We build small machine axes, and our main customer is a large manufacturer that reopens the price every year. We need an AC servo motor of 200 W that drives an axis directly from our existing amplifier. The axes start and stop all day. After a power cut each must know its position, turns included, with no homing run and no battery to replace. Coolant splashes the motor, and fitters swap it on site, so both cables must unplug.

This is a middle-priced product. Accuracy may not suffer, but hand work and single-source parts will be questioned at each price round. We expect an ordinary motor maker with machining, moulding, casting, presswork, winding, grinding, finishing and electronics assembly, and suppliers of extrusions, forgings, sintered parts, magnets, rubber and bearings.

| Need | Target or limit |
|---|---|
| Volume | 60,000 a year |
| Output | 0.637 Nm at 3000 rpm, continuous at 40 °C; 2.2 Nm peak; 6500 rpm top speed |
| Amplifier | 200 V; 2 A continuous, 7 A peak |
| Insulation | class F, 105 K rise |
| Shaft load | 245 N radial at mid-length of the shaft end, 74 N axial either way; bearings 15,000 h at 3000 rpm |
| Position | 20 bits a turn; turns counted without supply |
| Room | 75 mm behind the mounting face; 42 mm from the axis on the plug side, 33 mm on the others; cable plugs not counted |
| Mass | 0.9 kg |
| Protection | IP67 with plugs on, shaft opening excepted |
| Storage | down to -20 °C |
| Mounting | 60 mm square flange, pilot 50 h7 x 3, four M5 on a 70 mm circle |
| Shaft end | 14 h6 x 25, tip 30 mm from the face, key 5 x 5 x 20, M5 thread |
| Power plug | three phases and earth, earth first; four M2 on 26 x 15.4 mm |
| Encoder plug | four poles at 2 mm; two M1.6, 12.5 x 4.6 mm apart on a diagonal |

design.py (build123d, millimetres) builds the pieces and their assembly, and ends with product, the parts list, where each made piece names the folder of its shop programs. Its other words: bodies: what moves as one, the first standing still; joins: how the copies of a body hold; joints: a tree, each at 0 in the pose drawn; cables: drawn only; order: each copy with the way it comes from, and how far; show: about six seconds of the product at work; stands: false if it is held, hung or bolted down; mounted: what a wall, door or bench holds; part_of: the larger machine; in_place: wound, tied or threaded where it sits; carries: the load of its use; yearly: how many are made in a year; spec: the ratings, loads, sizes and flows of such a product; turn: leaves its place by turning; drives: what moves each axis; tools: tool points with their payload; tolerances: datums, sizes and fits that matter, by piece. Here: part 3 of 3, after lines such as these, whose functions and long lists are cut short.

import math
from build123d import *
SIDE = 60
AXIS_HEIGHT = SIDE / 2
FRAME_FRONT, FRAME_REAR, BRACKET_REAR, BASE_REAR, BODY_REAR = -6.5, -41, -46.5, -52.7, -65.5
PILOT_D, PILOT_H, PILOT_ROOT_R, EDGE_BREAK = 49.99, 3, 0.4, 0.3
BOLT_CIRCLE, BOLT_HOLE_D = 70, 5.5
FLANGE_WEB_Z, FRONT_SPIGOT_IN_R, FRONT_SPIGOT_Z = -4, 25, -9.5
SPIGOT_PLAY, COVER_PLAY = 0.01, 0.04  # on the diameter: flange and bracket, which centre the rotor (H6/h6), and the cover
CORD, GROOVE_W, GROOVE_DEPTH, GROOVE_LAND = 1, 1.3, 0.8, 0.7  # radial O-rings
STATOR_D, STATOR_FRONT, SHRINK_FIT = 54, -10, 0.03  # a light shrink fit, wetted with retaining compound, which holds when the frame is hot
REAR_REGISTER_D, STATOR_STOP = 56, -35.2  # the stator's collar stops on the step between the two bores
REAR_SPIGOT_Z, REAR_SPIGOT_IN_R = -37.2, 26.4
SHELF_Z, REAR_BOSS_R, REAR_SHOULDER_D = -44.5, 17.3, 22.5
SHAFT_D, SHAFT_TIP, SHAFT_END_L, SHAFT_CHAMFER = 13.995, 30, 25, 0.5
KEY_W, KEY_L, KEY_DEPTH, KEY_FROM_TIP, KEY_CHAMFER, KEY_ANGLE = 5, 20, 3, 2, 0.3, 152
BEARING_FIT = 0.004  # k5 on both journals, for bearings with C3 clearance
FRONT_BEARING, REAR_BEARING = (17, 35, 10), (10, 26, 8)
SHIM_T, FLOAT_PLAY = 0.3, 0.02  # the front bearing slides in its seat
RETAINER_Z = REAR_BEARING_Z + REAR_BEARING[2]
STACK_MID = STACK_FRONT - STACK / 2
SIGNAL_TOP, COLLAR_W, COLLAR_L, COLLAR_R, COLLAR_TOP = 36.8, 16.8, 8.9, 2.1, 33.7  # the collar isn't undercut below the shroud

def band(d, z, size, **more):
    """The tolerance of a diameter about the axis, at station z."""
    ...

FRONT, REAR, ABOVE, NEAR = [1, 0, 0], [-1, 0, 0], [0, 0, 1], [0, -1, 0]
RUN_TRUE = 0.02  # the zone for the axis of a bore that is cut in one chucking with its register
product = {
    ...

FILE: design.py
    "show": [{"move": {"shaft": -90}, "seconds": 0.8}, {"move": {"shaft": -180}, "seconds": 0.8}, {"move": {"shaft": 0}, "seconds": 1.2},
             {"move": {"shaft": 1080}, "seconds": 3.2, "steady": True}],
    # Registers H6/h6 and seats that run true to them centre the rotor. Pilot 50 h7, front seat 35 G7, shaft end 14 h6, journals 17 k5 and 10 k5.
    "tolerances": {
        "Frame": {"features": [band(STATOR_D, STACK_MID, "H6", position=RUN_TRUE), band(REAR_REGISTER_D, REAR_SPIGOT_Z, "H6", position=RUN_TRUE)]},
        "Front flange": {"features": [*[band(STATOR_D - SPIGOT_PLAY, z, "js6") for z in (FRAME_FRONT - GROOVE_LAND / 2, FRONT_SPIGOT_Z + GROOVE_LAND)],
                                      band(PILOT_D, PILOT_H / 2, [-0.015, 0.01]), band(FRONT_BEARING[1] + FLOAT_PLAY, FLANGE_WEB_Z, [-0.011, 0.014], position=RUN_TRUE)]},
        "Rear bracket": {"features": [band(REAR_REGISTER_D - SPIGOT_PLAY, RETAINER_Z, "js6"), band(REAR_BEARING[1], SHELF_Z, "H7", position=RUN_TRUE)]},
        "Shaft": {"datums": [[0, -(FRONT_BEARING[0] + BEARING_FIT) / 2, FLANGE_WEB_Z]],
                  "features": [band(SHAFT_D, SHAFT_TIP - KEY_FROM_TIP / 2, [-0.006, 0.005]), band(FRONT_BEARING[0] + BEARING_FIT, FLANGE_WEB_Z, [-0.003, 0.005]),
                               band(REAR_BEARING[0] + BEARING_FIT, SHELF_Z, [-0.003, 0.003])]},
    },
    "stands": False,
    "part_of": "machine axis with its servo amplifier",
    "mounted": ["Front flange-1"],
    "carries": [{"on": ["Shaft-1"], "newtons": 245}],
    # IP67 holds with both plugs on, and leaves out the shaft opening, which has no seal
    "spec": {"grams": 800, "size": [SHAFT_TIP - BODY_REAR, SIDE, AXIS_HEIGHT + SIGNAL_TOP], "volts": 200, "watts": 200, "ip": 67,
             "mates": [["Front flange-1", f"PCD {BOLT_CIRCLE}"], ["Shaft-1", "M5"]],
             "loads": [*[{"on": "Shaft-1", "newtons": 74, "way": way, "at": [SHAFT_TIP, 0, AXIS_HEIGHT]} for way in (FRONT, REAR)], {"joint": "shaft", "newton_metres": 2.2}]},
}
